Subject: Inspection robot for our machine rooms

Hello,

We run data centres, plant rooms and stores, and people still walk the rounds there at night. We want an indoor inspection robot that drives the rounds by itself on wheels and carries a camera head that it can raise, turn and tilt. We expect to take 50 a year.

It should look in visible light and in infrared. The head must sweep round without having to turn back, and tilt from 40° below level to 80° above. We need the lenses at any height from 1.1 m or lower up to at least 1.45 m. Please leave a margin of 0.5 kg for heavier cameras. The robot also measures carbon dioxide, temperature and humidity, and the readings must be of the room, not of its own warm air. The rooms are dusty, and we clean the robot once a month.

Our aisles are 900 mm wide and it must turn round in them. On patrol it may be 600 mm wide, 750 mm long and 1,200 mm high at most, and it may weigh up to 85 kg. It meets door sills of 10 mm and ramps of 5°, which it can take with the camera down. Floor tiles are sometimes left open. It should patrol at 0.4 m/s or faster.

It must run six hours on a charge at a mean draw of 140 W, and find its own way to a charging point. Our other machines are 24 V, so please keep to that.

People work in these rooms. We will have the robot assessed to ISO 3691-4, so it must stop for people, and they must be able to stop it. The camera must not come down when the power fails. Our technicians must be able to take out the battery and the camera head on site with hand tools.

Regards,
Facilities Engineering

# The design

**What the rounds ask of the machine**

Three cases size it: the raised head on a narrow base, the 10 mm sill, and the lift held out straight. I estimate the lower link at 5.4 kg, the upper link at 4.6, wrist and neck at 2.2, head and cameras at 8.7, and add the 0.5 kg margin. That makes 21.4 kg on the shoulder.

**1. A folding arm raises the head**

- A fixed mast with its lenses at 1.45 m would be over 1.5 m tall, and the patrol limit is 1.2 m.
- A single-stage column would fit. With the lenses at 1.1 m it has about 560 mm between the deck at 354 mm and the head's underside. With 200 mm of overlap it lifts 360 mm, which is just enough.
- A two-link arm, 370 and 398 mm between axes, lifts the lenses from 970 to about 1,600 mm. It turns in sealed bearings instead of open slides, and its cables bend round joints. The price is three drives that must move together.

The elbow follows the shoulder at about 2.5 to 1. The head rises from over the front castors to over the drive axle.

**2. Two driven wheels at mid-length, four castors**

Steered wheels need room to turn in an aisle. Two 150 mm wheels, 330 apart, turn the robot on the spot. The castors are fixed to the chassis, so the raised head doesn't rock on springs.

Six wheels on a rigid chassis would fail at a sill. With the front castors 10 mm up, the axle rises 10 × 182/382 = 4.8 mm and the drive wheels hang. So each drive wheel trails on a sprung arm that drops 9 mm and rises 12. The spring gives 258 N at a lever of 40 mm against the wheel's 90, or 115 N. The wheel's and motor's own weight brings that to about 140 N. The pivot lies ahead of the wheel and 55 mm up, so forward thrust presses the wheel down harder. The motors push with 2 × 8 N m / 0.075 m = 213 N.

**3. A worm in every lift joint**

A planetary gear alone lets the arm fall if its brake slips. A single-start worm with a lead angle of 4.8° resists being driven back, and a brake on the motor backs it up. It passes on only about 0.4 of the torque.

| Joint | Needs | Has |
|---|---|---|
| Shoulder, arm straight out with the head upright (farther than the tied elbow lets it reach) | 9.81 × (11.4 × 0.78 + 4.6 × 0.54 + 5.4 × 0.19) = 122 N m | 5.9 × 60 × 0.4 ≈ 140 N m |
| Elbow, upper link level | 9.81 × (11.4 × 0.40 + 4.6 × 0.17) = 52 N m | 5.9 × 40 × 0.4 = 94 N m |
| Wrist, head tipped on its side | about 22 N m | 2.6 × 30 × 0.4 = 31 N m |
| Tilt, 0.5 kg at the window, without the cameras' own small imbalance | 0.6 N m | 6 N m |

The shoulder worm takes 140 / 0.060 = 2.3 kN of thrust, so a double-row 3202 bearing carries it. The lift's bronze wheels are throated for more contact and are bought. The pan and tilt wheels see little load and are hobbed straight.

**4. Pedestal and links**

The pedestal is milled from 6061. Its waist is 70 × 80 mm, pocketed from behind to 7 mm sides and a 14 mm front. The shoulder drive's 220 N m peak bends it with about 11 MPa. Four posts carry that moment down to the 5 mm steel chassis plate. The links are pairs of 10 and 8 mm aluminium cheeks, with drives and cables between them. Folded, the upper link lies on a buffer on the lower one.

**5. Head**

Zoom and thermal cameras sit on opposite ends of one hollow tilt shaft, so they roughly balance across the neck. A slip ring with 24 ways makes the pan endless; a twisting cable would have to unwind. A wiper cleans the zoom camera's pane.

**6. Stopping**

A safety laser scanner looks out through a 49 mm slot round the base. Rubber safety edges cover front, rear and sides, but for 36 mm in the middle of each side, where there is room for their leads. Two stop buttons stand on the housings' backs. All of them act on a safety controller that opens two contactors in series. In reverse, with the lift up or near obstacles in its lane the robot creeps at 0.1 m/s and stops in 0.1² / (2 × 0.5) = 10 mm, inside the edge's 28 mm depth. Cliff sensors see the floor 200 mm ahead of the castors.

**7. Supply, cables and air**

- Six hours at 140 W take 840 Wh. A 24 V, 40 Ah lithium iron phosphate pack holds 1,024 Wh.
- The lift's harness parts at a plug on the deck and again at the wrist, where it hangs in a free loop.
- The air probe stands out of the base's back at 310 mm, well below the housings' fans.

**Making 50 a year**

- Skirt, band, deck, housings and brackets: laser-cut sheet, bent or rolled where needed, with no tooling of their own.
- Pedestal, cheeks, worm boxes and wrist bracket: milled 6061.
- Shafts and neck: turned C45. Worms: 42CrMo4, hardened on the thread.
- Head body: sand-cast A356, 6.5 mm side walls with 1° of draft.
- Camera tubes: a 6063 extrusion with its sled grooves and screw ports in the profile. It needs a die for 20 m a year.
- Head cover, gear guards and wrist hood: printed PA12.
- Bought: motors, drivers, lift worm wheels, slip ring, bearings, battery, scanner, cameras, computer and connectors.

**Assembly and service**

1. Brackets, posts, castors and sprung wheels go on the chassis, then scanner, battery rails, skirt and bumpers.
2. The deck goes on with its band. The racks are filled, and the housings are lowered over them.
3. The lift is built on the bench and bolted through the deck into four posts.
4. The tested head is set down over four studs, two dowels and a blind-mate plug.
5. The towers are closed, and the battery slides in from the rear.

The head comes off by four nuts. The battery comes out behind a hatch with four screws.

**Check against the brief**

- Width and length: met with the cameras looking back, 586 × 656 mm over the bumpers. With the folded head turned 55° aside, its hoods make the length 198 + 267 + 328 = 793 mm, so the 750 mm are missed until the control keeps the head looking back whenever the robot drives with it low.
- Patrol height: met, about 1,042 mm.
- Turning in 900 mm: met with the head kept so, a 755 mm circle; turned aside, it would need 930 mm. The folded cameras' hoods and the bumpers' round corners both reach the smaller circle.
- Mass: met on paper. The budget is 67.5 kg, but the pieces add up to nearer 77 of the 85 allowed; the two lists have to be reconciled, and the robot is to be weighed.
- Lens height: met, 970 to about 1,600 mm.
- Head movement: met with the lenses at 1.1 m or higher, endless pan, tilt −45° to 90°. With the lift folded, the antennas limit the tilt both ways.
- 0.5 kg margin: met at every joint above.
- Speed: met on open floor, 0.4 m/s with the cap for open tiles; the wheels could do 0.7 m/s. In a 900 mm aisle to be tested, with people alongside. Racks within a metre would hold the robot to its creep speed, so the scanner slows it only for what stands in a lane 700 mm wide. The racks stay (900 − 700) / 2 = 100 mm outside that.
- Sills: to be tested. I estimate a thrust of 206 N out of 213, at a friction of 0.52, so there is hardly anything in hand. Larger castors, which lower both, have to be worked out before release.
- Ramps of 5°: to be tested. The thrust is small, 77 × 9.81 × sin 5° = 66 N, but at the ramp's foot the drive wheels sink 200 × 182/382 × tan 5° = 8.3 of their 9 mm. Shorter buffers over the arms' noses must give them more.
- Open tiles: to be tested. At 0.5 m/s, 200 mm of warning needs 0.63 m/s², more than the normal 0.5 m/s² ramp. Patrol is therefore capped at 0.4 m/s, and the robot brakes at 1 m/s² for a cliff: 0.4² / (2 × 1) = 80 mm, which leaves 120 mm to react.
- Six hours: met on paper with 82 % of the pack; to be tested.
- 24 V: met.
- Self-charging: missed so far. The robot has two rear contacts, but the charging point isn't designed yet. It must be, with a mark that the robot can find.
- Room air and monthly cleaning: to be tested. The thermal window has no wiper.
- Power failure: not shown yet. The worms hold only while their friction stays above about 0.08, and shaking can undo that. The brakes must therefore hold alone, against 122 / 60 = 2.0 N m at the shoulder worm, 52 / 40 = 1.3 at the elbow's and 22 / 30 = 0.7 at the wrist's; their torque has to be confirmed.
- ISO 3691-4: to be tested, and missed so far for a push on the raised head, as worked out below. Creep at 0.15 m/s would take 22.5 of the edge's 28 mm to stop. At 0.1 m/s the 10 mm leave 18 mm, or 0.18 s, for reaction. Bumpers that ended at the ledges' stays would leave 188 mm of each side bare, so their arms run on to a gap of 36 mm, narrower than an ankle.
- Removal on site: met.

The weakest point is stability. With the lift up I expect the robot to overturn at about 14° sideways, and the wheel springs to lift the upper castors from about 9°. On a base 60 mm narrower it would be 11° and 7°, so the castors stand as wide as the 600 mm allowed lets them. The robot raises the head only on level floor: beyond 2° a tilt switch on the controller board bars raising it, or driving with it up.

The castors touch the floor 144 mm from the middle when they trail inward. A sideways push of 77 × 9.81 × 0.144 / 1.6 = 68 N at the raised lenses then overturns the robot. Someone who stumbles against it can push harder, so this is missed. Props that swing out before the head rises, or another way to bear such a push, have to be worked out; the model has none. The extrusion die is not costed.

I hold the release of the model that follows until the raised head bears such a push, the charging point is designed, the larger castors and shorter buffers are worked out, the control parks the head for driving and the brakes are known to hold.

design.py (build123d, millimetres) builds the pieces and their assembly, and ends with product, the parts list, where each made piece names the folder of its shop programs. Part 1 of 6:

FILE: design.py
"""Indoor inspection robot: a wheeled base, a folding lift with three worm drives and a pan-tilt head with two cameras."""

from functools import cache
from math import acos, asin, atan2, copysign, cos, degrees, hypot, pi, radians, sin, sqrt, tan

from build123d import *


LOWER_ANGLE, UPPER_ANGLE, PAN_ANGLE, TILT_ANGLE = 23, 21, -11, 2

# ---- Threads, keys, bearings and sheet
CLEAR = {2: 2.4, 3: 3.4, 4: 4.5, 5: 5.5, 6: 6.6, 8: 9}
SINK = 2.24  # head of an ISO 10642 screw over its thread
LEAD_IN, EDGE_BREAK = 0.5, 0.3
PRESS, SLIP = -0.02, 0.02  # a reamed or bored hole against its nominal size
JOURNAL, SMALL_JOURNAL = 0.01, 0.005  # a k6 journal over its nominal size, and a k5 one under 10 mm
PIN_HOLE = {5: 5.1, 6: 6.1}  # H12, for ISO 8752 spring pins
KEYS, KEY_ROOM = {15: (5, 5, 3), 25: (8, 7, 4)}, 0.4  # DIN 6885: width, height, depth in the shaft; extra width where a key only passes
CIRCLIPS = {10: (9.6, 1, 1.1), 25: (23.9, 1.2, 1.3)}  # DIN 471: groove, thickness, groove width
LOCK_NUT, NUT_PITCH, NUT_RELIEF = (15, 25, 5), 1, (13.4, 2)  # DIN 981 KM2: thread, outside, height; pitch; diameter and width of its thread's relief
BEARINGS = {688: (8, 16, 5), 6900: (10, 22, 6), 6002: (15, 32, 9), 7002: (15, 32, 9), 3202: (15, 35, 15.9), 6204: (20, 47, 14), 6005: (25, 47, 12), 6805: (25, 37, 7)}
SKIN, BRACKET_T = 1.5, 2
CLINCH_HOLE, STANDOFF_HOLE, STANDOFF_L, BOARD_T = 5.4, 4.2, 10, 1.6

# ---- Base shell
BODY_W, BODY_L, BODY_R = 470, 540, 95
WALL_X, WALL_Y = BODY_W / 2, BODY_L / 2
SKIRT_Z, SLOT_Z, BAND_Z, DECK_Z, DECK_T = 25, 226, 275, 354, 6
SEAM, INNER_GAP = 1, 0.5
SKIRT_SCREW_Z, SIDE_BRACKET_Y, BAND_BRACKET_Y, PLINTH_BRACKET_Y = 213, 148, 110, 160
BRACKET_W, BRACKET_LEG, BRACKET_PITCH, BRACKET_FOOT_Y, ANGLE_H, ANGLE_HOLE_Z = 44, 24, 22, 15, 30, 20
FOOT_PITCH, TAB_W, FLOOR_T, FRONT_TAB_X = 28, 14, 2, 26
PORT_X, PORT_Z, PORT_D, PORT_FACE_D = 78, 310, 22, 26
BAND_STAY_W, BAND_STAY_T, BAND_STAY_Y, BAND_STAY_X = 216, 3, -215, (90, 42, -42, -90)  # behind the band's flat front; its screws lie under plinths and pedestal
AIR_X, AIR_D, AIR_L = 44, 22, 36  # the air probe stands out of the band's back, under and clear of all warm air
LAMP_Z, LAMP_H, LAMP_ARC, LAMP_BACK, LAMP_HOLES = 194, 16, 44, 74, [(-29, 0), (29, 0)]
LAMP_BOARD = (66, 24)
LEDGE_T, LEDGE_W, LEDGE_GRIP, BUMPER_END, EDGE_W, EDGE_H = 5, 30, 8, 18, 28, 26  # the bumpers' ends leave a gap for the safety edges' leads
LEDGE_TAB_X, LEDGE_TAB_W, LEDGE_TAB_Y = 55, 36, 240
LEDGE_HOLES = [(s * LEDGE_TAB_X + d, -250) for s in (1, -1) for d in (9, -9)]
STAY_Y, STAY_X, STAY_W, STAY_T = 108, (208, 232, 260), 28, 6  # under each arm of a ledge
STAY_HOLES, STAY_TIP = [(215, 0), (226, 0)], [(249, 0)]
EDGE_LEAD_Y, EDGE_LEAD_Z, EDGE_LEAD_D = 76, 133, 9  # both safety edges have their lead at the left end
MOTOR_DUCT_D, CLIFF_LEAD_Z = 22, 106
CONTACT_X, CONTACT_Z, CONTACT_D = 28, 70, 16  # charging contacts
CLIFF_R, CLIFF_SPLAY, CLIFF_DIP, CLIFF_LEAD_X = 110, 20, 40, 85  # under the ledges' corners; each beam meets the floor at least 200 ahead of its castor and 50 outside it

# ---- Chassis and running gear
CHASSIS_Z, CHASSIS_T = 119, 5
CHASSIS_TOP = CHASSIS_Z + CHASSIS_T
TRACK, WHEEL_D, WHEEL_W, AXLE_D = 330, 150, 38, 14
AXLE_Z = WHEEL_D / 2
SWING_X, SWING_T, PIVOT_Y, PIVOT_Z = 132, 20, -90, 55  # each drive wheel trails on a sprung arm, so that its own thrust presses it down
HUB_PILOT, HUB_PCD, SWING_R = 40, 52, 32  # face of a 60 mm planetary gear
DROOP, DROOP_Y, DROOP_NOSE = 9, -118, 20  # a wheel sinks that far under the castors before its arm's nose meets a buffer; it rises until the arm meets the chassis
SWING_RANGE = [degrees(asin((z - PIVOT_Z) / hypot(PIVOT_Y, AXLE_Z - PIVOT_Z)) - atan2(AXLE_Z - PIVOT_Z, -PIVOT_Y)) for z in (AXLE_Z - DROOP, CHASSIS_Z - SWING_R)]
SPRING_Y, SPRING_D, SPRING_WIRE, SPRING_COILS, SPRING_L, SPRING_FREE = -50, 23, 3.2, 8, 50, 65  # 258 N as fitted: a wheel bears 140 N at rest and 200 N at a 10 mm sill
SPRING_SEAT_T, SPRING_SPIGOT = 2, 6
SPRING_SEAT_Z = CHASSIS_Z - SPRING_L - 2 * SPRING_SEAT_T
CHASSIS_WINDOW, CHASSIS_WINDOW_Y, WHEEL_SLOT = (124, 72), (24, 112, 200), (46, 150)
PIVOT_D, BUSH_D, BUSH_FLANGE, BLOCK_W, BLOCK_L, BLOCK_BRIDGE = 10, 14, 1, 48, 22, 12
BLOCK_HOLES = [(17.5, 0), (-17.5, 0)]
CASTOR_D, CASTOR_H, CASTOR_TRAIL, CASTOR_PLATE, CASTOR_PITCH, CASTOR_T = 80, 98, 20, 64, 48, 4
FRONT_CASTOR, REAR_CASTOR = (158, -200), (170, 182)  # all four on the chassis, as far out as they swivel inside the skirt: the front pair forward, under the lift, the rear pair wide, against side slopes
LOCK_WASHER = (6.4, 11, 0.7)  # DIN 6798 A, pressed flat
POST_D, LIFT_POSTS, OUTER_POSTS = 25, [(x, y) for x in (52, -52) for y in (-132, -84)], [(165, -105), (-165, -105), (165, 130), (-165, 130)]
BATTERY, BATTERY_Y, BATTERY_PLUG, RAIL, RAIL_X = (196, 288, 90), 122, (40, 14, 10), (20, 280, 6), 82  # slides out to the rear, over the bumper
BATTERY_Z, BATTERY_FRONT = CHASSIS_TOP + RAIL[2], BATTERY_Y - BATTERY[1] / 2
STRAP_Y, STRAP_W, STRAP_PLAY, BATTERY_STOP_X = (30, 185), 40, 0.5, 72
RAIL_HOLES = [(0, s * (RAIL[1] / 2 - 30)) for s in (1, -1)]
STRAP_HOLES = [(s * (BATTERY[0] / 2 + 13), d) for s in (1, -1) for d in (11, -11)]
OPENING_W, OPENING_Z, HATCH_W, HATCH_T, HATCH_SCREW_Z, PAD_T = 199, 127, 228, 2, (146, 208), 5
JAMB_X, JAMB_GAP, JAMB_FOOT, JAMB_FOOT_Y = 107, 0.1, 50, (31, 43)
SCANNER_Y, SCANNER_Z, SCANNER_W = -212, 188, 60
SCANNER_HOLES, SCANNER_SPAN = [(18, 0), (-18, 0)], 92
SCANNER_FEET = [(s * (SCANNER_SPAN / 2 + 13), 0) for s in (1, -1)]
DUCT, DUCT_D, DECK_DUCTS = (0, -94), 44, [(165, 8), (-165, 8)]
MOTOR_DUCTS = [(88, -62), (-88, -62), DUCT]
LIFT_PLUG, LIFT_PLUG_Y, LIFT_PLUG_Z, LIFT_PLUG_HOLES, LIFT_PLUG_CUT = (43, 93), 20, (29, 72), (32, 103), (35, 86)  # heavy-duty connector, size 16B
LATCH_W, LATCH_T, LATCH_BARB, PLUG_RIM = 24, 0.8, 0.6, (1, 4)  # its spring latches, and the rim that they hook over

# ---- Bought electrics: length, width, height, and where they stand
UNIT_EAR, UNIT_EAR_T = 6, 2
UNITS = {"Servo driver": (90, 56, 32), "Contactor": (50, 40, 45), "Precharge resistor": (30, 20, 16), "Fuse box": (80, 36, 28), "Battery socket": (70, 30, 30), "Cliff sensor": (24, 18, 14), "Computer": (150, 125, 50),
         "Ethernet switch": (90, 60, 26), "Converter 12 V": (74, 60, 30), "Inertial sensor": (30, 30, 14), "Safety controller": (90, 70, 50), "Precharge relay": (50, 20, 35), "Precharge fuse": (30, 20, 24)}
ON_CHASSIS = [("Servo driver", 112, -170, 90), ("Servo driver", -112, -170, 90), ("Battery socket", 0, BATTERY_FRONT - UNITS["Battery socket"][1] / 2, 0)]
ON_RACK = {-1: [("Computer", -40, 555, 0), ("Ethernet switch", -70, 440, 0), ("Converter 12 V", 60, 440, 0), ("Fuse box", 92, 500, 0), ("Inertial sensor", 90, 580, 0)],
           1: [("Servo driver", -110, 425, 90), ("Servo driver", -45, 425, 90), ("Servo driver", 20, 425, 90), ("Safety controller", 95, 425, 90), ("Contactor", -112, 506, 0), ("Contactor", -35, 506, 0),
               ("Precharge fuse", 33, 506, 0), ("Precharge relay", 105, 504, 0), ("Precharge resistor", 122, 546, 90), ("Fuse box", 50, 552, 0), ("Fuse box", 50, 600, 0)]}
RACK_X, RACK_T, RACK_L, RACK_TOP, RACK_FOOT = 86, 4, 300, 632, 38
RACK_HOLES = [(x, y) for x in (105, 116) for y in (-143, 143)]  # reached from above, so that a rack lifts out through its tower
MAIN_BOARD, MAIN_BOARD_AT, HEAD_BOARD, HEAD_BOARD_AT, BOARD_EDGE = (100, 80), (-70, 570), (92, 96), (24, 246), 4
MAIN_PLUGS = {"supply": (-33, -32), "lamps": (-20, -32), "stop": (-6.5, -32), "drives": (8, -32), "encoders": (28, -32), "sonar": (-26, 32), "air": (13, 32), "computer": (30, 32),
              **{f"cliff {k + 1}": (12 * k - 16, 22.5) for k in range(4)}}
HEAD_PLUGS = {"harness": (-24, -40), "pan": (30, -40), "tilt": (-35, -24), "home": (-33, 24), "thermal": (-24, 40), "zoom": (-3, 40), "wiper": (18, 40), "spotlight": (37, 28)}
HEAD_WINDOWS = [(73, 112), (108, 72)]  # in the drive plate, over the head board's plugs
LAMP_PLUGS = [(-14, 0), (14, 0)]

# ---- Housings
PLINTH_IN, PLINTH_OUT, PLINTH_Y, PLINTH_Z, NOSE_Z = 65, 201, 227, 514, 486
BEVEL_X, BEVEL_Y, SLOPE_Y = 162, 186, 174
TOWER_IN, TOWER_OUT, TOWER_Y, TOWER_Z, TOWER_FLANGE = 79, 193, 172, 646, 18
WELL_X, WELL_Y = (83, 187), 160  # opening under each tower
LID_SCREWS = [(x, s * (TOWER_Y - 11)) for x in (94, 162) for s in (1, -1)]
FLANK_SCREWS = [(s * (TOWER_Y - 11), 535) for s in (1, -1)]
EARTH_AT = (90, 593)
STOP_AT, STOP_HOLE, SWITCH_AT, RELEASE_AT, SWITCH_HOLE = (146, 610), 22.3, (104, 610), (96, 582), 16
FAN_AT, FAN_W, FAN_PITCH, VENT_W, VENT_PITCH = (136, 550), 50, 40, 4, 8
RADIO, RADIO_AT = (56, 62, 25), (-157, 589)
RADIO_HOLES = [(-20, 35), (20, 35)]
ANTENNA_Y, ANTENNA_Z, ANTENNA_L, ANTENNA_HOLE = (-186, 130), 654, 250, 6.5

# ---- Worm sets: module, teeth, width of the wheel; worms have a pitch diameter of 12 modules
SHOULDER_GEAR, ELBOW_GEAR, WRIST_GEAR, HEAD_GEAR = (2, 60, 22), (2, 40, 22), (1.5, 30, 24.8), (1, 60, 10)
WORM_Q, BACKLASH, PRESSURE_ANGLE = 12, 0.1, 20  # backlash in modules
THROAT_W, THROAT_RIM = 9, 1.4  # of the lift's wheels, in modules: width of the teeth, and their rim over the pitch circle
LEAD_ANGLE = degrees(atan2(1, WORM_Q))
SHOULDER_A, ELBOW_A, WRIST_A, HEAD_A = (m * (z + WORM_Q) / 2 for m, z, _ in (SHOULDER_GEAR, ELBOW_GEAR, WRIST_GEAR, HEAD_GEAR))
# Worm boxes, along the worm from the mesh: far end, far shoulder, thread ends, near wall, near bearing, key slot or set screw, worm's end, motor face
BOX_W, BOX_H, BOX_WINDOW, BOX_RELIEF, RIM_RELIEF, HEAD_ARM_W, HEAD_RELIEF = 52, 44, 30, 12, 2, 22, 13.5
ARM_FAR, ARM_SHOULDER, ARM_THREAD, ARM_WALL, ARM_NEAR, ARM_SLOT, ARM_END, ARM_FACE = -26, -20, 13, 38, 40, 58, 68, 74
ARM_PILOT, ARM_MOTOR_PCD, ARM_MOTOR_L, ARM_MOTOR_SHAFT, ARM_MOTOR_KEY = 4, 50, 135, 8, 3  # 42 mm planetary flange
BOX_SIDE_HOLES, BOX_DOWELS = [(y, z) for y in (13, -13) for z in (-8, 28)], [(13, 16), (-13, 16)]
BOX_BACK_HOLES, BOX_THRUST_DOWEL = [(x, z) for x in (21.5, -21.5) for z in (4, 57)], (20, 44)
WRIST_THREAD, WRIST_RUN_OUT, WRIST_WALL, WRIST_NEAR, WRIST_SLOT, WRIST_END, WRIST_FACE, WRIST_BOX_H = 11, 17, 30, 32, 65, 75, 78, 36
WRIST_MOTOR_SHAFT, WRIST_MOTOR_KEY, WRIST_SLEEVE = 6, 2, 13  # 32 mm planetary gear
WRIST_BOX_HOLES, WRIST_MOTOR_HOLES = [(-11, 38), (-11, 62), (11, 62)], [(x, y) for x in (19, -19) for y in (8.5, -8.5)]
HEAD_FAR, HEAD_SHOULDER, HEAD_THREAD, HEAD_WALL, HEAD_NEAR, HEAD_GRUB, HEAD_END, HEAD_FACE = -25, -18, 10, 22, 24, 37, 42, 46
ARM_BORE, WRIST_BORE, HEAD_BORE = 18, 13, 17  # depth of the motor shaft's bore
NEMA_W, NEMA_PITCH, NEMA_PILOT, NEMA_THREAD, NEMA_SINK, STEPPER_L, SMALL_SLEEVE = 42, 31, 2, 4.5, (6.2, 3), 34, 14  # NEMA 17
HEAD_BOX_HOLES = [(0, -10), (7, 36), (-7, 36)]
GUARD_R, GUARD_W, GUARD_T, GUARD_HOLES = 46, 29, 2, [(11, 50), (-11, 50)]  # round the elbow wheel
COWL_R, COWL_T, COWL_DEPTH, COWL_HOLES = 12.2, 1.2, 15.5, [(21, 0), (-21, 0)]  # over the wrist worm
GAITER_U, GAITER_W, PLEAT, PLEATS = (42, 85), 30, 8, 10  # over the shoulder sector

# ---- Pedestal and shoulder
SHOULDER_Y, SHOULDER_Z, LINK_R = -195, 612, 30
FOOT_W, FOOT_L, FOOT_H, WAIST_W, YOKE_W, YOKE_Z, FORK_W, FORK_Z = 128, 165, 35, 70, 124, 513, 92, 574
PEDESTAL_FRONT, PEDESTAL_BACK, FOOT_TOP = SHOULDER_Y - LINK_R, SHOULDER_Y + SHOULDER_A - BOX_H / 2, DECK_Z + FOOT_H
HORN_W, HORN_Y, HORN_Z, SECTOR_SLOT, SECTOR_SLOT_Z, SECTOR_SLOT_Y = 56, -163, 618, 26, 543, -217
COLUMN_HOLES = [(x, y) for x in (22, -22) for y in (-211, -159)]
FOOT_DOWELS, FOOT_SEAT = [(52, -200), (-52, -108)], 18
PEDESTAL_POCKET, POST_THREAD, ELBOW_THREAD = 66, 26, 18
STOP_PADS, STOP_PAD_D, STOP_PAD_H = [(44.5, -154), (-44.5, -154)], 15, 11
NOSE_STRIP = (70, 8, 7)  # keeps fingers and dirt out of the sector's slot
SHOULDER_RANGE, OVERRUN, LUG_R, LUG_ARC, HORN_LEDGE_Y, HORN_LEDGE_Z = (5, 95), 2, 37, 22, -157, 601.5  # lugs on the hubs meet the horn just outside the range
SHOULDER_D, CAP_T, CAP_PCD, ENCODER_X, ENCODER_D, ENCODER_L, ENCODER_PCD, STUB_D = 25, 2.5, 53, 76, 38, 28, 25, 8
MOUNT_HOLE_D, ENCODER_PILOT, MAGNET_D, AIR_GAP = 6.5, 18, 14, 0.5
SECTOR_ARC, HUB_PCD_LINK = (-108, 12), 40

# ---- Lower link, from the shoulder: u along it, v up, w across
LOWER_L, LOWER_IN, LOWER_T, CHEEK_END, EAR_START, LOWER_EAR_T = 370, 35, 10, 316, 254, 12
COVER_T, COVER_R, COVER_END, COVER_WRAP = 2, 29.5, 312, 125
CROSS_U, CROSS_T, CROSS_V, COVER_SCREW_W = (130, 268, 302), 15, 13, 26
NOSE_SCREW_ANGLE, BUFFER_U, BUFFER_D, BUFFER_H, BUFFER_PITCH = 170, 27, 22, 48, 31
BUFFER_FOOT_T, BUFFER_CAP_H, BUFFER_CAP_R, ELBOW_RANGE = 2, 6, 16, (11, 174)  # folded, the upper link lies on the buffer's domed cap
SLOT_U, SLOT_SIZE, EAR_PINS = 192, (18, 40), [(285, 20), (285, -20)]
HARNESS_W, HARNESS_HOLE = 22, 18

# ---- Upper link, from the elbow
UPPER_L, WRIST_V, UPPER_IN, UPPER_T, UPPER_EAR_T, WRIST_R = 396, 38, BOX_W / 2, 8, 10, 27
UPPER_OUT = UPPER_IN + UPPER_T
BEAM_BACK, BEAM_TOP, BEAM_HEEL, BEAM_BELLY, NOSE_SLOPE = -30, 88, (45, 28), 150, 25
EAR_TOP, EAR_FRONT, EAR_BOSS_D, ELBOW_D = 76, 42, 53, 25
ELBOW_SPACER_D, ELBOW_CAP_D = 31, 34
BAR, BAR_SCREW_W, TOP_COVER_END, BELLY_END = 12, 11, 317, 379
TOP_BARS = [(u, BEAM_TOP - COVER_T - BAR / 2) for u in (-16, 200)]
BELLY_BARS = [(u, WRIST_V - WRIST_R + COVER_T + BAR / 2) for u in (165, 348)]  # the front one lies over the rest buffer
CABLE_PORT, CABLE_PORT_SIZE, TETHER_AT, WRIST_ENCODER_PITCH = (262, 34), (48, 22), (32, 17), 42
HARNESS_D, LOOP_W = 8, 50  # the head's harness passes the wrist in a free loop, outside the encoder
CLIP_U, CLIP_REACH, CLIP_EYE, CLIP_T = 308, 13, 12, 1.5  # holds the loop's lower end
CLIP_AT, CLIP_W = [(CLIP_U, CABLE_PORT[1] + CLIP_REACH)], LOOP_W - CLIP_EYE / 2

# ---- Wrist bracket and neck, from the wrist axis
TONGUE_W, TONGUE_SLOT, TONGUE_SLOT_Y, TONGUE_SLOT_Z, WRIST_D, WRIST_PIN = 32, 25, -14, 49.5, 15, (0, 14)
PAN_Y, FLANGE_W, FLANGE_Z, HEAD_FOOT_W, HEAD_FOOT_Z, NECK_Z = 18, 90, 48, 96, 62, 80
FOOT_CHAMFER, WASHER = 6, (6.4, 12, 1.6)
FLANGE_PITCH, NECK_PCD, HOLLOW_D, HEAD_SHAFT_D = 64, 42, 16, 25
CHANNEL_ANGLE, CHANNEL_W, CHANNEL_DEPTH, BOOT_D, BOOT_R = 22, 12, 10, 9.5, 28  # the head plug's boot lies in a channel to the front left, and turns down past the wrist
BOOT_RUN, BOOT_Z = LOOP_W / cos(radians(CHANNEL_ANGLE)) - BOOT_R, HEAD_FOOT_Z - CHANNEL_DEPTH / 2
PLUG_EARS, PLUG_EAR_T, PLUG_HOLES = 36, 4, [(0, 13), (0, -13)]
HEAD_STUD_L, HEAD_DOWELS, HEAD_DOWEL_L, HEAD_DOWEL_SEAT = 40, [(0, 36), (0, -36)], 20, 8
SOCKET_L, SOCKET_GRUB_Z, SOCKET_FLAT = 24, 94, 0.5
NECK_D, SEAL_Z, PAN_FLANGE_Z, PAN_SEAT_Z, PAN_TOP = 48, 101, 107, 112.5, 150
PAN_FLANGE_D, PAN_HOLE, PAN_PCD = 70, 46, 59
WHEEL_HUB_L, WHEEL_GRUB_Z, FLAT_DEPTH, FLAT_L, FLAG_R, FLAG_L = 11, 6, 1, 9, 22, 28
PAN_WORM_Z = PAN_TOP + WHEEL_HUB_L + HEAD_GEAR[2] / 2
NECK_TOP, SLIP_RING_L, TORQUE_ARM_AT = PAN_TOP + WHEEL_HUB_L + HEAD_GEAR[2] + 11, 36, (-18, 193.5)
RING_GRUB_Z, RING_GRUB_ANGLE, CAPSULE_D = NECK_TOP - 4.5, 20, HOLLOW_D - 0.1

# ---- Head body, from the pan axis
HEAD_W, HEAD_H, HEAD_Z, HEAD_R, HEAD_FRONT, HEAD_BACK, HEAD_NOSE_R = 182, 210, 214, 22, -72, HEAD_A + BOX_H / 2, 18
HEAD_WALL_T, HEAD_FRONT_T, DRAFT = 6.5, 5, 1
PANEL_H, PANEL_Z, PANEL_STEP_Z, PANEL_CREASE_Z, PANEL_TOP, PANEL_W = 7, 135, 181, 259, 297, (122, 140)
LUGS, LUG_D = [(x, HEAD_Z + z) for x in (77, -77) for z in (91, -91)], 15
PLATE_T, BACK_DEPTH, BACK_WALL, BACK_SEAM = 4, 20, 3, 0.3
PLATE_DOWELS, BACK_SCREWS = [(s * 74, HEAD_Z + s * 97) for s in (1, -1)], [(x, HEAD_Z + z) for x in (64, -64) for z in (93, -93)]
TILT_RANGE, TILT_PIN_R, TILT_PIN_D, TILT_GROOVE = (-45, 90), 20.5, 4, (4.6, 3)  # a pin in the right hub runs in a groove of the seat
TILT_Z, TILT_SEAT_X, TILT_SEAT_D, TILT_HOLE, TILT_PCD, TILT_BEARING_X, TILT_WHEEL_X = 256, 87.5, 64, 43, 54, 78, -50
TILT_SEAT_T, PAN_PAD_Z = 5.5, 120
HUB_X, HUB_D, HUB_BOSS_D, HUB_END, CAMERA_PCD, HUB_GRUB_X = 95, 55, 32, 115, 43, 99
HOME_SENSORS, CABLE_BUSH_D = [(0, 184), (-67.5, TILT_Z)], 12

# ---- Cameras, from the tilt axis
CAMERA_X, TUBE_W, TUBE_L, TUBE_BOTTOM, TUBE_TOP, TUBE_WALL, TUBE_SIDE = 160, 110, 200, -60, 41, 2.5, 6
LENS_Z, PORT_PITCH, BEZEL_T, BACK_CAP_T, WINDOW, PANE_T = -9, 98, 22, 6, (76, 66), 3
FACE_Y = -TUBE_L / 2 - BEZEL_T
GASKET_T, RIB_X, RIB, PORT_SLOT = 1, 44, (4, 2), 2
HOOD_W, HOOD_TOP, HOOD_FRONT, HOOD_BACK, HOOD_SKIRT, HOOD_SCREWS = 116, 47, -154, 110, -8, [(0, 70), (0, -70)]
HOOD_CROWN, HOOD_SLOPE, HOOD_CORNER = 200, 13, 12
SLED_T, SLED_W, SLED_FOOT_L, SLED_FEET, BEZEL_WEB = 2, 97, 14, (68, 120), 8  # each sled stands on four feet, screwed to its tube's floor
SLED_Z, SLED_PLAY = TUBE_BOTTOM + TUBE_WALL + SLED_FOOT_L - SLED_T, 0.4  # the grooves only lead it in
THERMAL_HOLES, ZOOM_X = [(0, -50), (0, -20)], -12
ZOOM_HOLES, LIGHT_X, LIGHT_PITCH, LIGHT_D = [(ZOOM_X, -70), (ZOOM_X, -25)], 24, 38, 17
LIGHTS, ZOOM_OPENING, MASK_T = [(LIGHT_X, LENS_Z + s * LIGHT_PITCH / 2) for s in (-1, 1)], (42, 54), 2
LIGHT_HOLES = [(LIGHT_X, y) for y in (-90, -80)]
RING_D, GERMANIUM_D = 46, 36
WIPER_AT, WIPER_MOTOR_D, WIPER_GAP, WIPER_T, WIPER_SWEEP = (2, 30), 12, 5, 3, 98
WIPER_HUB_D, WIPER_RANGE = 21, (-WIPER_SWEEP - OVERRUN, OVERRUN)
WIPER_PIN_R, WIPER_PIN_ANGLE, WIPER_PIN_D, WIPER_PIN_SEAT, WIPER_NOTCH = 9.5, 150, 3, 6, 5  # a pin in the bezel stops the hub's notch just beyond both ends of the sweep
PARK_AT, PARK_D, PARK_WALL, PARK_L = (16, 1), 4, 2, 25  # from the wiper's shaft: a magnet in the parked arm, and its switch behind the bezel's face
BLADE_AT, BLADE_LEAN, BLADE_L, BLADE_H, BLADE_LIP, BLADE_BITE = (35, -28), 12, 46, 4, 0.6, 0.1
LEAF_W, LEAF_T, LEAF_Y, LEAF_FREE, LEAF_HOLES = 5, 0.3, (33, 19, 6, -6), 4, [(0, 24), (0, 29.5)]  # from the blade's middle; bent 4 degrees further than it sits, it presses with 1 N


# ---- Places

def on(side, at, points):
    """Places on a face that looks along side ("+x" to "-z") and lies at that coordinate; points are its other two."""
    k, way = "xyz".index(side[1]), int(side[0] + "1")
    return [Plane((*p[:k], at, *p[k:]), x_dir=(0, 1, 0) if k == 0 else (1, 0, 0), z_dir=[way * (i == k) for i in range(3)]).location for p in points]


def pair(axis, at, points):
    """The same places on two faces that look away from each other."""
    return on("+" + axis, at, points) + on("-" + axis, -at, points)


def within(frames, places):
    return [frame * p for frame in (frames if isinstance(frames, list) else [frames]) for p in places]


def ring(pcd, count, start=0, centre=(0, 0)):
    return [(centre[0] + pcd / 2 * cos(a), centre[1] + pcd / 2 * sin(a)) for a in (radians(start + 360 * k / count) for k in range(count))]


def grid(width, length, centre=(0, 0)):
    return [(centre[0] + x * width / 2, centre[1] + y * length / 2) for x in (1, -1) for y in (1, -1)]


def radial(angle, radius, z):
    """A place on a round face about Z, looking outward."""
    return Rot(0, 0, angle) * on("+x", radius, [(0, z)])[0]


def frame_at(origin, x_dir, z_dir):
    return Plane(origin, x_dir=x_dir, z_dir=z_dir).location


def way(place, direction=(0, 0, 1)):
    """A direction of a placed piece, in the robot's frame."""
    return (place * Pos(*direction)).position - place.position


def meshed(box, wheel, gear):
    """A worm's place in its box, turned so that its groove meets the wheel's tooth."""
    tooth = way(box.inverse() * wheel, (1, 0, 0))
    return box * Rot(0, 0, -degrees(atan2(tooth.Z, tooth.Y)) * gear[1])


def ears(name):
    return [(s * (UNITS[name][0] / 2 + UNIT_EAR), 0) for s in (1, -1)]


def board_holes(size, centre=(0, 0)):
    return grid(size[0] - 2 * BOARD_EDGE, size[1] - 2 * BOARD_EDGE, centre)


def hand(side):
    return "+x" if side > 0 else "-x"


O, SIDES, FLIP, HALF_TURN = [(0, 0)], (1, -1), Rot(180, 0, 0), Rot(0, 0, 180)
FACING = {"right": Rot(0, 0, -90), "left": Rot(0, 0, 90), "front": HALF_TURN, "rear": Rot(0, 0, 0)}
FRONT_BRACKET = [FACING["front"] * Pos(0, WALL_Y - SKIN, CHASSIS_TOP)]
SIDE_BRACKETS = [FACING[f] * Pos(s * SIDE_BRACKET_Y, WALL_X - SKIN, CHASSIS_TOP) for f in ("right", "left") for s in SIDES]
SKIRT_BRACKETS = FRONT_BRACKET + SIDE_BRACKETS
SEAM_BRACKET = [Pos(0, WALL_Y - SKIN, CHASSIS_Z) * Rot(0, 180, 0)]
JAMBS, STRAPS = [Pos(s * JAMB_X, WALL_Y - SKIN - JAMB_GAP, CHASSIS_TOP) for s in SIDES], [Pos(0, y, CHASSIS_TOP) for y in STRAP_Y]
JAMB_FEET, JAMB_FACE = on("+z", BRACKET_T, [(0, -y) for y in JAMB_FOOT_Y]), on("+y", SKIN + JAMB_GAP, [(0, z - CHASSIS_TOP) for z in HATCH_SCREW_Z])
HATCH_SCREWS = within(JAMBS, within(JAMB_FACE, [Pos(0, 0, HATCH_T)]))
BATTERY_STOPS = [Pos(s * BATTERY_STOP_X, BATTERY_FRONT, CHASSIS_TOP) for s in SIDES]
RAILS = [Pos(s * RAIL_X, BATTERY_Y, CHASSIS_TOP) for s in SIDES]
RAIL_SCREWS = on("+z", RAIL[2] - 0.5, RAIL_HOLES)
BAND_BRACKETS = [p * Pos(0, 0, DECK_Z - DECK_T) * Rot(0, 180, 0) for p in [Pos(0, WALL_Y - SKIN)] + [FACING[f] * Pos(s * BAND_BRACKET_Y, WALL_X - SKIN) for f in ("right", "left") for s in SIDES]]
PLINTH_BRACKETS = [FACING[f] * Pos(s * PLINTH_BRACKET_Y, PLINTH_OUT - SKIN, DECK_Z) for f in ("right", "left") for s in SIDES]
BRACKET_FEET = on("+z", BRACKET_T, [(s * FOOT_PITCH / 2, -BRACKET_FOOT_Y) for s in SIDES])
ANGLE_FACE = on("+y", SKIN, [(s * BRACKET_PITCH / 2, ANGLE_HOLE_Z) for s in SIDES])
BAND_STAY_SCREWS, AIR_PROBE = on("-z", DECK_Z - DECK_T - BAND_STAY_T, [(x, BAND_STAY_Y) for x in BAND_STAY_X]), on("+y", WALL_Y, [(AIR_X, PORT_Z)])
SKIRT_FACE = on("+y", SKIN, [(s * BRACKET_PITCH / 2, SKIRT_SCREW_Z - CHASSIS_TOP) for s in SIDES])
SKIRT_TAB, FRONT_TABS = (on("+z", SLOT_Z - CHASSIS_TOP, [(x, -BRACKET_FOOT_Y) for x in across]) for across in ((0,), (FRONT_TAB_X, -FRONT_TAB_X)))
FLOOR_SCREWS = within(FRONT_BRACKET, FRONT_TABS) + within(SIDE_BRACKETS + JAMBS, SKIRT_TAB)
LAMPS = [Pos(x * (WALL_X - BODY_R), y * (WALL_Y - BODY_R), LAMP_Z) * Rot(0, 0, degrees(atan2(y, x))) for x in SIDES for y in SIDES]
STAYS = [turn * Pos(0, s * STAY_Y, CHASSIS_Z) for turn in (Pos(), HALF_TURN) for s in SIDES]
CORNERS = [(x, y) for y in (-1, 1) for x in SIDES]
CLIFFS = [Pos(x * (WALL_X - BODY_R), y * (WALL_Y - BODY_R), CHASSIS_Z - LEDGE_T) * Rot(0, 0, 90 - 90 * y - x * y * CLIFF_SPLAY) * Pos(0, CLIFF_R) * Rot(0, 180, 0) for x, y in CORNERS]
CLIFF_LEADS = [on("+y" if y > 0 else "-y", y * WALL_Y, [(x * CLIFF_LEAD_X, CLIFF_LEAD_Z)])[0] for x in SIDES for y in (-1, 1)]
SKIRT_GROMMETS = CLIFF_LEADS + on("-x", -WALL_X, [(s * EDGE_LEAD_Y, EDGE_LEAD_Z) for s in SIDES])
CASTORS, CASTOR_HOLES = on("+z", CASTOR_H, [(s * x, y) for x, y in (FRONT_CASTOR, REAR_CASTOR) for s in SIDES]), grid(CASTOR_PITCH, CASTOR_PITCH)
SPRINGS, DROOP_STOPS = ([(s * SWING_X, y) for s in SIDES] for y in (SPRING_Y, DROOP_Y))
SPRING_SEATS = on("+z", SPRING_SEAT_Z, SPRINGS) + on("-z", CHASSIS_Z, SPRINGS)
PIVOT_HOLES = [(s * SWING_X + x, PIVOT_Y + y) for s in SIDES for x, y in BLOCK_HOLES]
CHASSIS_UNITS = [(n, Pos(x, y, CHASSIS_TOP) * Rot(0, 0, a)) for n, x, y, a in ON_CHASSIS]
CLIFF_UNITS = [("Cliff sensor", at) for at in CLIFFS]
RACK_UNITS = {s: [(n, on(hand(s), s * (RACK_X + RACK_T), [(y, z)])[0] * Rot(0, 0, a)) for n, y, z, a in ON_RACK[s]] for s in SIDES}


def unit_screws(units):
    return [p for name, at in units for p in within(at, on("+z", UNIT_EAR_T, ears(name)))]


AXLES = [on(hand(s), 0, [(0, AXLE_Z)])[0] for s in SIDES]
LOWER = Pos(0, SHOULDER_Y, SHOULDER_Z) * Rot(LOWER_ANGLE, 0, 0) * Plane.YZ.location
ELBOW = LOWER * Pos(LOWER_L, 0, 0)
UPPER = Pos(ELBOW.position) * Rot(-UPPER_ANGLE, 0, 0) * frame_at((0, 0, 0), (0, -1, 0), (-1, 0, 0))
WRIST = Pos((UPPER * Pos(UPPER_L, WRIST_V, 0)).position)
NECK = WRIST * Pos(0, PAN_Y, 0)
CHANNEL = Rot(0, 0, 180 + CHANNEL_ANGLE)
HEAD = NECK * Rot(0, 0, PAN_ANGLE)
TILT = HEAD * Pos(0, 0, TILT_Z) * Rot(-TILT_ANGLE, 0, 0)
CAMERAS = [TILT * Pos(s * CAMERA_X, 0, 0) for s in SIDES]
ZOOM, THERMAL = CAMERAS
WIPER_FACE, WIPER_PIN = on("-y", FACE_Y, [WIPER_AT])[0], ring(2 * WIPER_PIN_R, 1, WIPER_PIN_ANGLE)
WIPER = ZOOM * WIPER_FACE
BLADE = Pos(*BLADE_AT) * Rot(0, 0, BLADE_LEAN)
ARM_BOXES = [frame_at((0, SHOULDER_Y + SHOULDER_A, SHOULDER_Z), (-1, 0, 0), (0, 0, -1)), UPPER * frame_at((0, ELBOW_A, 0), (0, 0, -1), (1, 0, 0))]
WRIST_BOX = UPPER * frame_at((UPPER_L, WRIST_V + WRIST_A, 0), (0, 0, 1), (-1, 0, 0))
HEAD_BOX_FRAMES = [frame_at((0, HEAD_A, PAN_WORM_Z), (0, 0, -1), (1, 0, 0)), frame_at((TILT_WHEEL_X, HEAD_A, TILT_Z), (-1, 0, 0), (0, 0, -1))]
HEAD_BOXES = within(HEAD, HEAD_BOX_FRAMES)
WRIST_AXLE = WRIST * Plane.YZ.location
TILT_AXLE = TILT * Plane.YZ.location
HEAD_WHEELS = [NECK * Pos(0, 0, PAN_TOP) * Rot(0, 0, 90), TILT_AXLE * Pos(0, 0, TILT_WHEEL_X + WHEEL_HUB_L + HEAD_GEAR[2] / 2) * FLIP]
ARM_WORMS = [meshed(ARM_BOXES[0], LOWER, SHOULDER_GEAR), meshed(ARM_BOXES[1], ELBOW, ELBOW_GEAR)]
WRIST_WORM = meshed(WRIST_BOX, WRIST_AXLE, WRIST_GEAR)
HEAD_WORMS = [meshed(box, wheel, HEAD_GEAR) for box, wheel in zip(HEAD_BOXES, HEAD_WHEELS)]
ELBOW_BOX_HOLES, ELBOW_DOWELS = ([(z, ELBOW_A + y) for y, z in holes] for holes in (BOX_SIDE_HOLES, BOX_DOWELS))
WRIST_CHEEK_HOLES = [(UPPER_L - z, WRIST_V + WRIST_A + y) for y, z in WRIST_BOX_HOLES]
SECTOR_PINS = ring(HUB_PCD_LINK, 3, 60)[::2]
CROSS_HOLES = [(u, s * CROSS_V) for u in CROSS_U for s in SIDES]
BUFFER_HOLES = [(BUFFER_U, s * BUFFER_PITCH / 2) for s in SIDES]
COVER_HOLES = [(u, s * COVER_SCREW_W) for u in CROSS_U[::2] for s in SIDES]


# ---- Features, cut into the piece that is being built

DOWN = (Align.CENTER, Align.CENTER, Align.MAX)
UP = (Align.CENTER, Align.CENTER, Align.MIN)


def drill(places, d, depth, mouth=0):
    """Holes that go in from the places; mouth is the diameter of a 90 degree countersink. Threads are plain, at the major diameter."""
    with Locations(*places):
        Cylinder(d / 2, depth, align=DOWN, mode=Mode.SUBTRACT)
        if mouth:
            Cone(d / 2, mouth / 2, (mouth - d) / 2, align=DOWN, mode=Mode.SUBTRACT)


def countersink(places, thread, depth):
    drill(places, CLEAR[thread], depth, SINK * thread)


def seat(places, d, depth):
    """A bore that fits, with its lead-in."""
    drill(places, d, depth, d + 2 * LEAD_IN)


def block(x, y, z, mode=Mode.ADD):
    """A box between two coordinates on each axis."""
    with Locations((sum(x) / 2, sum(y) / 2, sum(z) / 2)):
        Box(*(abs(b - a) for a, b in (x, y, z)), mode=mode)


def about(width):
    return -width / 2, width / 2


def boss(places, d, height):
    with Locations(*places):
        Cylinder(d / 2, height, align=UP)


def pocket(places, width, length, radius, depth):
    for place in places:
        extrude(rounded(width, length, radius, Plane(place)), -depth, mode=Mode.SUBTRACT)


def keyway(place, d, depth, angle=180, room=0):
    """The broached keyway of a hub."""
    width, height, sunk = KEYS[d]
    with Locations(place * Rot(0, 0, angle)):
        Box(d / 2 + height - sunk + 0.3, width + room, depth, align=(Align.MIN, Align.CENTER, Align.MAX), mode=Mode.SUBTRACT)


def key_seat(d, z, length, side=-1):
    """The milled seat of a key, on the -X or +X side of a shaft along Z."""
    width, _, sunk = KEYS[d]
    with BuildSketch(Plane(on(hand(side), side * d / 2, [(0, z)])[0])) as slot:
        SlotOverall(length, width, rotation=90)
    extrude(slot.sketch, -sunk, mode=Mode.SUBTRACT)


# ---- Sketches

def rounded(width, length, radius, plane=Plane.XY, centre=(0, 0)):
    with BuildSketch(plane) as sketch:
        with Locations(centre):
            RectangleRounded(width, length, radius)
    return sketch.sketch


def outline(corners, plane=Plane.XY):
    """A closed outline through corners (x, y) or (x, y, radius)."""
    points, runs = [Vector(c[0], c[1]) for c in corners], []
    for k, (corner, here) in enumerate(zip(corners, points)):
        back, ahead = (points[k - 1] - here).normalized(), (points[(k + 1) % len(points)] - here).normalized()
        radius, half = corner[2] if len(corner) > 2 else 0, radians(back.get_angle(ahead)) / 2
        runs.append((here + back * (radius / tan(half)), here + (back + ahead).normalized() * (radius / sin(half) - radius), here + ahead * (radius / tan(half))) if radius else (here,))
    with BuildSketch(plane) as sketch:
        with BuildLine():
            for before, run in zip(runs[-1:] + runs, runs):
                if (before[-1] - run[0]).length > 1e-6:
                    Line(before[-1], run[0])
                if len(run) == 3:
                    ThreePointArc(*run)
        make_face()
    return sketch.sketch


def strip(path, t, plane=Plane.XY):
    """The section of bent sheet that lies to the left of path. Bends have an inside radius of t, or their corner's third number."""
    points = [Vector(p[0], p[1]) for p in path]
    lefts = [Vector(0, 0, 1).cross(b - a).normalized() for a, b in zip(points, points[1:])]
    near, far = [], []
    for corner, here, before, after in zip(path, points, lefts[:1] + lefts, lefts + lefts[-1:]):
        across, turn = here + (before + after) * (t / (1 + before.dot(after))), before.cross(after).Z
        radius = corner[2] if len(corner) > 2 else t
        near.append((here.X, here.Y, radius + t * (turn > 0) if abs(turn) > 1e-6 else 0))
        far.append((across.X, across.Y, radius + t * (turn < 0) if abs(turn) > 1e-6 else 0))
    return outline(near + far[::-1], plane)


def deburred(cover, t):
    """A cover that is too large to tumble: the cut edges of its outline and its windows are brushed off on both sides."""
    with BuildPart() as part:
        add(cover)
        sides = [face for face in part.faces() if face.area > t * face.outer_wire().length or all(abs(edge.length - t) > 0.05 for edge in face.edges())]
        rims = [edge for face in sides for edge in face.edges() if edge.length > 2 * t and not edge.is_closed]
        chamfer([edge for edge in rims if rims.count(edge) == 1], EDGE_BREAK)
    return part.part


def stepped(outside, inside=None, edge=LEAD_IN):
    """The half section of a turned piece. Each list is z, diameter, z, diameter ... z; its proud corners are chamfered, but not a groove's."""
    def side(steps, sign):
        z, r, points = steps[::2], [d / 2 for d in steps[1::2]], []
        for k, radius in enumerate(r):
            for end, way, other in ((z[k], 1, k - 1), (z[k + 1], -1, k + 1)):
                inner = 0 <= other < len(r)
                drop = sign * (radius - r[other]) if inner else 2 * edge
                groove = inner and z[other + 1] - z[other] < 1.4 and 0 < other < len(r) - 1
                cut = edge if radius and drop >= 1.5 * edge and z[k + 1] - z[k] > 2.4 * edge and not groove else 0
                points += [(radius - sign * cut, end), (radius, end + way * cut)][::way] if cut else [(radius, end)]
        return points
    return outline(side(outside, 1) + side(inside or (outside[0], 0, outside[-1]), -1)[::-1], Plane.XZ)


def teeth(gear, z):
    """The section of a helical worm wheel at z from its middle, with a tooth on +X there."""
    # The head's balanced, lightly loaded wheels are hobbed straight through, without a throat
    module, count, _ = gear
    pitch, alpha = module * count / 2, radians(PRESSURE_ANGLE)
    base, root, tip = pitch * cos(alpha), pitch - 1.22 * module, pitch + module
    involute = lambda a: tan(a) - a
    half = lambda r: (pi / 2 - BACKLASH) / count + involute(alpha) - involute(acos(min(base / r, 1)))
    radii = [root + (tip - root) * k / 5 for k in range(6)]
    with BuildSketch(Plane.XY.offset(z)) as sketch:
        with BuildLine():
            for k in range(count):
                middle = 2 * pi * k / count + z / WORM_Q / pitch
                at = lambda r, a: (r * cos(middle + a), r * sin(middle + a))
                Spline(*(at(r, -half(r)) for r in radii))
                Line(at(tip, -half(tip)), at(tip, half(tip)))
                Spline(*(at(r, half(r)) for r in radii[::-1]))
                Line(at(root, half(root)), at(root, 2 * pi / count - half(root)))
        make_face()
    return sketch.sketch


def toothed(gear, middle=0):
    with BuildPart() as part:
        loft([teeth(gear, z) for z in about(gear[2])], ruled=True)
    return Pos(0, 0, middle) * part.part


def tooth_gap(gear):
    """The gap that a worm hob leaves in a throated wheel, about +X: each section rolls on the same section of the worm."""
    module, count, _ = gear
    worm_r, pitch, flank = WORM_Q * module / 2, module * count / 2, tan(radians(PRESSURE_ANGLE))

    def contact(z, height, side):
        y = worm_r - height
        reach = hypot(y, z)
        along = module / 2 * atan2(z, y) + side * (module * (pi / 4 + BACKLASH / 2) - (reach - worm_r) * flank)
        x = -height / (module / 2 * z / reach ** 2 + side * flank * y / reach)
        return hypot(x, pitch + height), atan2(x, pitch + height) - (x - along) / pitch

    def section(z):
        root, low = (worm_r - sqrt((worm_r + depth * module) ** 2 - z * z) for depth in (1.2, 1))
        left, right = ([contact(z, low + ((THROAT_RIM + 0.1) * module - low) * k / 4, side) for k in range(5)] for side in SIDES)
        at = lambda r, a: (r * cos(a), r * sin(a))
        with BuildSketch(Plane.XY.offset(z)) as sketch:
            with BuildLine():
                for side in (left, right):
                    Spline(*(at(*p) for p in side))
                Polyline(at(*left[0]), at(pitch + root, left[0][1]), at(pitch + root, right[0][1]), at(*right[0]))
                Line(at(*left[-1]), at(*right[-1]))
            make_face()
        return sketch.sketch

    with BuildPart() as part:
        loft([section((THROAT_W * module / 2 + 0.1) * k / 2) for k in range(-2, 3)])
    return part.part


def throated(gear, hub_d, arc=(-180, 180)):
    """A worm wheel whose rim wraps round the worm, with a tooth on +X; teeth are cut over that arc."""
    module, count, width = gear
    pitch, half, gap = module * count / 2, THROAT_W * module / 2, tooth_gap(gear)
    rim, angles = pitch + THROAT_RIM * module, [(k + 0.5) * 360 / count - 180 for k in range(count)]
    with BuildPart() as part:
        with BuildSketch(Plane.XZ):
            Polygon((0, -width / 2), (hub_d / 2, -width / 2), (hub_d / 2, -half), (rim, -half), (rim, half), (hub_d / 2, half), (hub_d / 2, width / 2), (0, width / 2), align=None)
            with Locations((pitch + WORM_Q * module / 2, 0)):
                Circle((WORM_Q / 2 - 1) * module, mode=Mode.SUBTRACT)
        revolve(axis=Axis.Z)
        add([Rot(0, 0, a) * gap for a in angles if arc[0] <= a <= arc[1]], mode=Mode.SUBTRACT)
    return part.part


def worm_thread(module, half_length):
    """A right-hand worm thread about Z, with its groove on -Y at z = 0."""
    lead, pitch, flank = pi * module, WORM_Q * module / 2, tan(radians(PRESSURE_ANGLE))
    turns = int(half_length / lead) + 2
    root, tip = pitch - 1.2 * module, pitch + 1.2 * module
    with BuildPart() as groove:
        with BuildLine() as path:
            Helix(lead, lead, pitch)
        sweep(outline([(r, s * (lead / 4 + (r - pitch) * flank)) for r, s in ((root, 1), (tip, 1), (tip, -1), (root, -1))], Plane.XZ), path.line, is_frenet=True)
    with BuildPart() as part:
        Cylinder(pitch + module, 2 * half_length, rotation=(0, 0, 40))
        for k in range(-turns, turns):
            add(Pos(0, 0, (k + 0.25) * lead) * groove.part, mode=Mode.SUBTRACT)
    return part.part


# ---- Base

def inner_outline(plane):
    """The outline of plates that lie inside the skirt."""
    return rounded(BODY_W - 2 * (SKIN + INNER_GAP), BODY_L - 2 * (SKIN + INNER_GAP), BODY_R - SKIN - INNER_GAP, plane)


def mirrored(half):
    return half + [(-x, *rest) for x, *rest in half[::-1]]


def plan(places):
    return [(p.position.X, p.position.Y) for p in places]

def make_chassis_plate():
    with BuildPart() as part:
        extrude(inner_outline(Plane.XY.offset(CHASSIS_Z)), CHASSIS_T)
        top = lambda points: on("+z", CHASSIS_TOP, points)
        pocket(top([(s * TRACK / 2, 0) for s in SIDES]), *WHEEL_SLOT, 6, CHASSIS_T)
        pocket(top([(0, y) for y in CHASSIS_WINDOW_Y]), *CHASSIS_WINDOW, 12, CHASSIS_T)
        drill(top(MOTOR_DUCTS), MOTOR_DUCT_D, CHASSIS_T)
        drill(top(LIFT_POSTS + OUTER_POSTS), CLEAR[8], CHASSIS_T)
        drill(top(PIVOT_HOLES), CLEAR[6], CHASSIS_T)
        drill(top(plan(within(CASTORS, on("+z", 0, CASTOR_HOLES)))), 6, CHASSIS_T)
        drill(top(SPRINGS + DROOP_STOPS), 4, CHASSIS_T)
        drill(top(LEDGE_HOLES + [(x, -y) for x, y in LEDGE_HOLES] + plan(within(STAYS, on("+z", 0, STAY_HOLES)))), 5, CHASSIS_T)
        drill(top(plan(within(SKIRT_BRACKETS + BATTERY_STOPS + SEAM_BRACKET, BRACKET_FEET) + within(JAMBS, JAMB_FEET) + unit_screws(CHASSIS_UNITS))), 4, CHASSIS_T)
        drill(top(plan(within(STRAPS, on("+z", 0, STRAP_HOLES)) + within(RAILS, RAIL_SCREWS)) + [(x, SCANNER_Y + y) for x, y in SCANNER_FEET]), 4, CHASSIS_T)
    return part.part


def make_swing_arm():
    pivot, saddle = PIVOT_Z - AXLE_Z, SPRING_SEAT_Z - AXLE_Z
    drooped = Pos(PIVOT_Y, pivot) * Rot(0, 0, -SWING_RANGE[0])
    heel, tip = plan([drooped * Pos(DROOP_Y - PIVOT_Y + y, CHASSIS_Z - STOP_PAD_H - PIVOT_Z) for y in about(DROOP_NOSE)[::-1]])
    with BuildPart() as part:
        extrude(outline([(SWING_R, -SWING_R, SWING_R), (SWING_R, SWING_R, SWING_R), (-SWING_R, SWING_R, SWING_R), (-SWING_R, saddle, 6.5), (SPRING_Y - SPRING_D + 5, saddle, 10),
                         (*heel, 2), (*tip, 2), (PIVOT_Y - 16, -SWING_R, 14)]), SWING_T / 2, both=True)
        seat(on("+z", SWING_T / 2, O), HUB_PILOT, SWING_T)
        seat(on("+z", SWING_T / 2, [(PIVOT_Y, pivot)]), BUSH_D + PRESS, SWING_T)
        drill(on("+z", SWING_T / 2, ring(HUB_PCD, 4, 45)), CLEAR[5], SWING_T)
        drill(on("+y", saddle, [(SPRING_Y, 0)]), 4, 10)
    return part.part


def make_spring_seat():
    with BuildPart() as part:
        revolve(stepped((0, SPRING_D, SPRING_SEAT_T, SPRING_D - 2 * SPRING_WIRE - 0.6, SPRING_SPIGOT), (0, CLEAR[4], SPRING_SPIGOT), 0.3), Axis.Z)
    return part.part


def make_wheel_spring():
    return round_part((0, SPRING_D, SPRING_L), (0, SPRING_D - 2 * SPRING_WIRE, SPRING_L))


def make_castor_block():
    high = CHASSIS_Z - CASTOR_H
    with BuildPart() as part:
        extrude(rounded(CASTOR_PLATE, CASTOR_PLATE, 6), high)
        drill(on("+z", high, O), 40, high)
        drill(on("+z", high, CASTOR_HOLES), CLEAR[6], high)
    return part.part


def make_pivot_block():
    drop = CHASSIS_Z - PIVOT_Z
    with BuildPart() as part:
        block(about(BLOCK_W), about(BLOCK_L), (-drop - 12, 0))
        pocket(on("+y", BLOCK_L / 2, [(0, -BLOCK_BRIDGE - 50)]), SWING_T + 2 * BUSH_FLANGE + 0.3, 100, 6.5, BLOCK_L)
        seat(on("+x", BLOCK_W / 2, [(0, -drop)]), PIVOT_D, BLOCK_W)
        drill(on("+z", 0, BLOCK_HOLES), 6, 18)
    return part.part


def make_pivot_pin():
    with BuildPart() as part:
        revolve(stepped((-BLOCK_W / 2 - 3, 14, -BLOCK_W / 2, PIVOT_D - 0.03, BLOCK_W / 2 + 0.3, CIRCLIPS[10][0], BLOCK_W / 2 + 0.3 + CIRCLIPS[10][2], PIVOT_D - 0.03, BLOCK_W / 2 + 4)), Axis.Z)
    return part.part


def make_post():
    length = DECK_Z - DECK_T - CHASSIS_TOP
    with BuildPart() as part:
        revolve(stepped((0, POST_D, length)), Axis.Z)
        drill(on("-z", 0, O) + on("+z", length, O), 8, POST_THREAD)
    return part.part


def make_skirt_bracket():
    top = SLOT_Z - FLOOR_T - CHASSIS_TOP
    with BuildPart() as part:
        extrude(strip([(-BRACKET_LEG, 0), (0, 0), (0, top), (-BRACKET_LEG, top)], BRACKET_T, Plane.YZ), BRACKET_W / 2, both=True)
        for s in SIDES:
            block((s * TAB_W / 2, s * BRACKET_W), (-BRACKET_LEG, 0), (top - 5, top), Mode.SUBTRACT)
        drill(BRACKET_FEET, CLEAR[4], BRACKET_T)
        drill(SKIRT_FACE + SKIRT_TAB, CLINCH_HOLE, 2 * BRACKET_T)
    return part.part


def make_front_bracket():
    """Joins the skirt's halves behind the front seam, and carries the slot floor on both sides of it."""
    top = SLOT_Z - FLOOR_T - CHASSIS_TOP
    with BuildPart() as part:
        extrude(strip([(-BRACKET_LEG, 0), (0, 0), (0, top), (-BRACKET_LEG, top)], BRACKET_T, Plane.YZ), FRONT_TAB_X + TAB_W / 2, both=True)
        block(about(2 * FRONT_TAB_X - TAB_W), (-BRACKET_LEG, 0), (top - 5, top), Mode.SUBTRACT)
        drill(BRACKET_FEET, CLEAR[4], BRACKET_T)
        drill(SKIRT_FACE + FRONT_TABS, CLINCH_HOLE, 2 * BRACKET_T)
    return part.part


def make_hatch_jamb():
    top = SLOT_Z - FLOOR_T - CHASSIS_TOP
    with BuildPart() as part:
        extrude(strip([(-JAMB_FOOT, 0), (0, 0), (0, top), (-BRACKET_LEG, top)], BRACKET_T, Plane.YZ), TAB_W / 2, both=True)
        drill(JAMB_FEET, CLEAR[4], BRACKET_T)
        drill(JAMB_FACE + SKIRT_TAB, CLINCH_HOLE, 2 * BRACKET_T)
    return part.part


def make_battery_hatch():
    with BuildPart() as part:
        extrude(rounded(HATCH_W, SLOT_Z - CHASSIS_TOP, 4, Plane.XZ.offset(-WALL_Y), (0, (SLOT_Z + CHASSIS_TOP) / 2)), -HATCH_T)
        drill(HATCH_SCREWS, CLEAR[4], HATCH_T)
    return part.part


def make_angle_bracket():
    with BuildPart() as part:
        extrude(strip([(-BRACKET_LEG, 0), (0, 0), (0, ANGLE_H)], BRACKET_T, Plane.YZ), BRACKET_W / 2, both=True)
        drill(BRACKET_FEET, CLEAR[4], BRACKET_T)
        drill(ANGLE_FACE, CLINCH_HOLE, 2 * BRACKET_T)
    return part.part


def hat(inside, height, foot, width):
    """A strap with two feet, from its inside sizes."""
    x = inside / 2
    extrude(strip([(-x - foot, 0), (-x, 0), (-x, height), (x, height), (x, 0), (x + foot, 0)], BRACKET_T, Plane.XZ), width / 2, both=True)


def make_battery_rail():
    with BuildPart() as part:
        Box(*RAIL, align=UP)
        drill(on("+z", RAIL[2], RAIL_HOLES), CLEAR[4], RAIL[2], SINK * 4 + 1)
    return part.part


def make_battery_strap():
    with BuildPart() as part:
        hat(BATTERY[0] + 2 * STRAP_PLAY, RAIL[2] + BATTERY[2] + STRAP_PLAY, 20, STRAP_W)
        drill(on("+z", BRACKET_T, STRAP_HOLES), CLEAR[4], BRACKET_T)
    return part.part


def make_scanner_bracket():
    top = SCANNER_Z - CHASSIS_TOP
    with BuildPart() as part:
        hat(SCANNER_SPAN, top - BRACKET_T, 21, SCANNER_W - 4)
        drill(on("+z", BRACKET_T, SCANNER_FEET) + on("+z", top, SCANNER_HOLES), CLEAR[4], BRACKET_T)
    return part.part
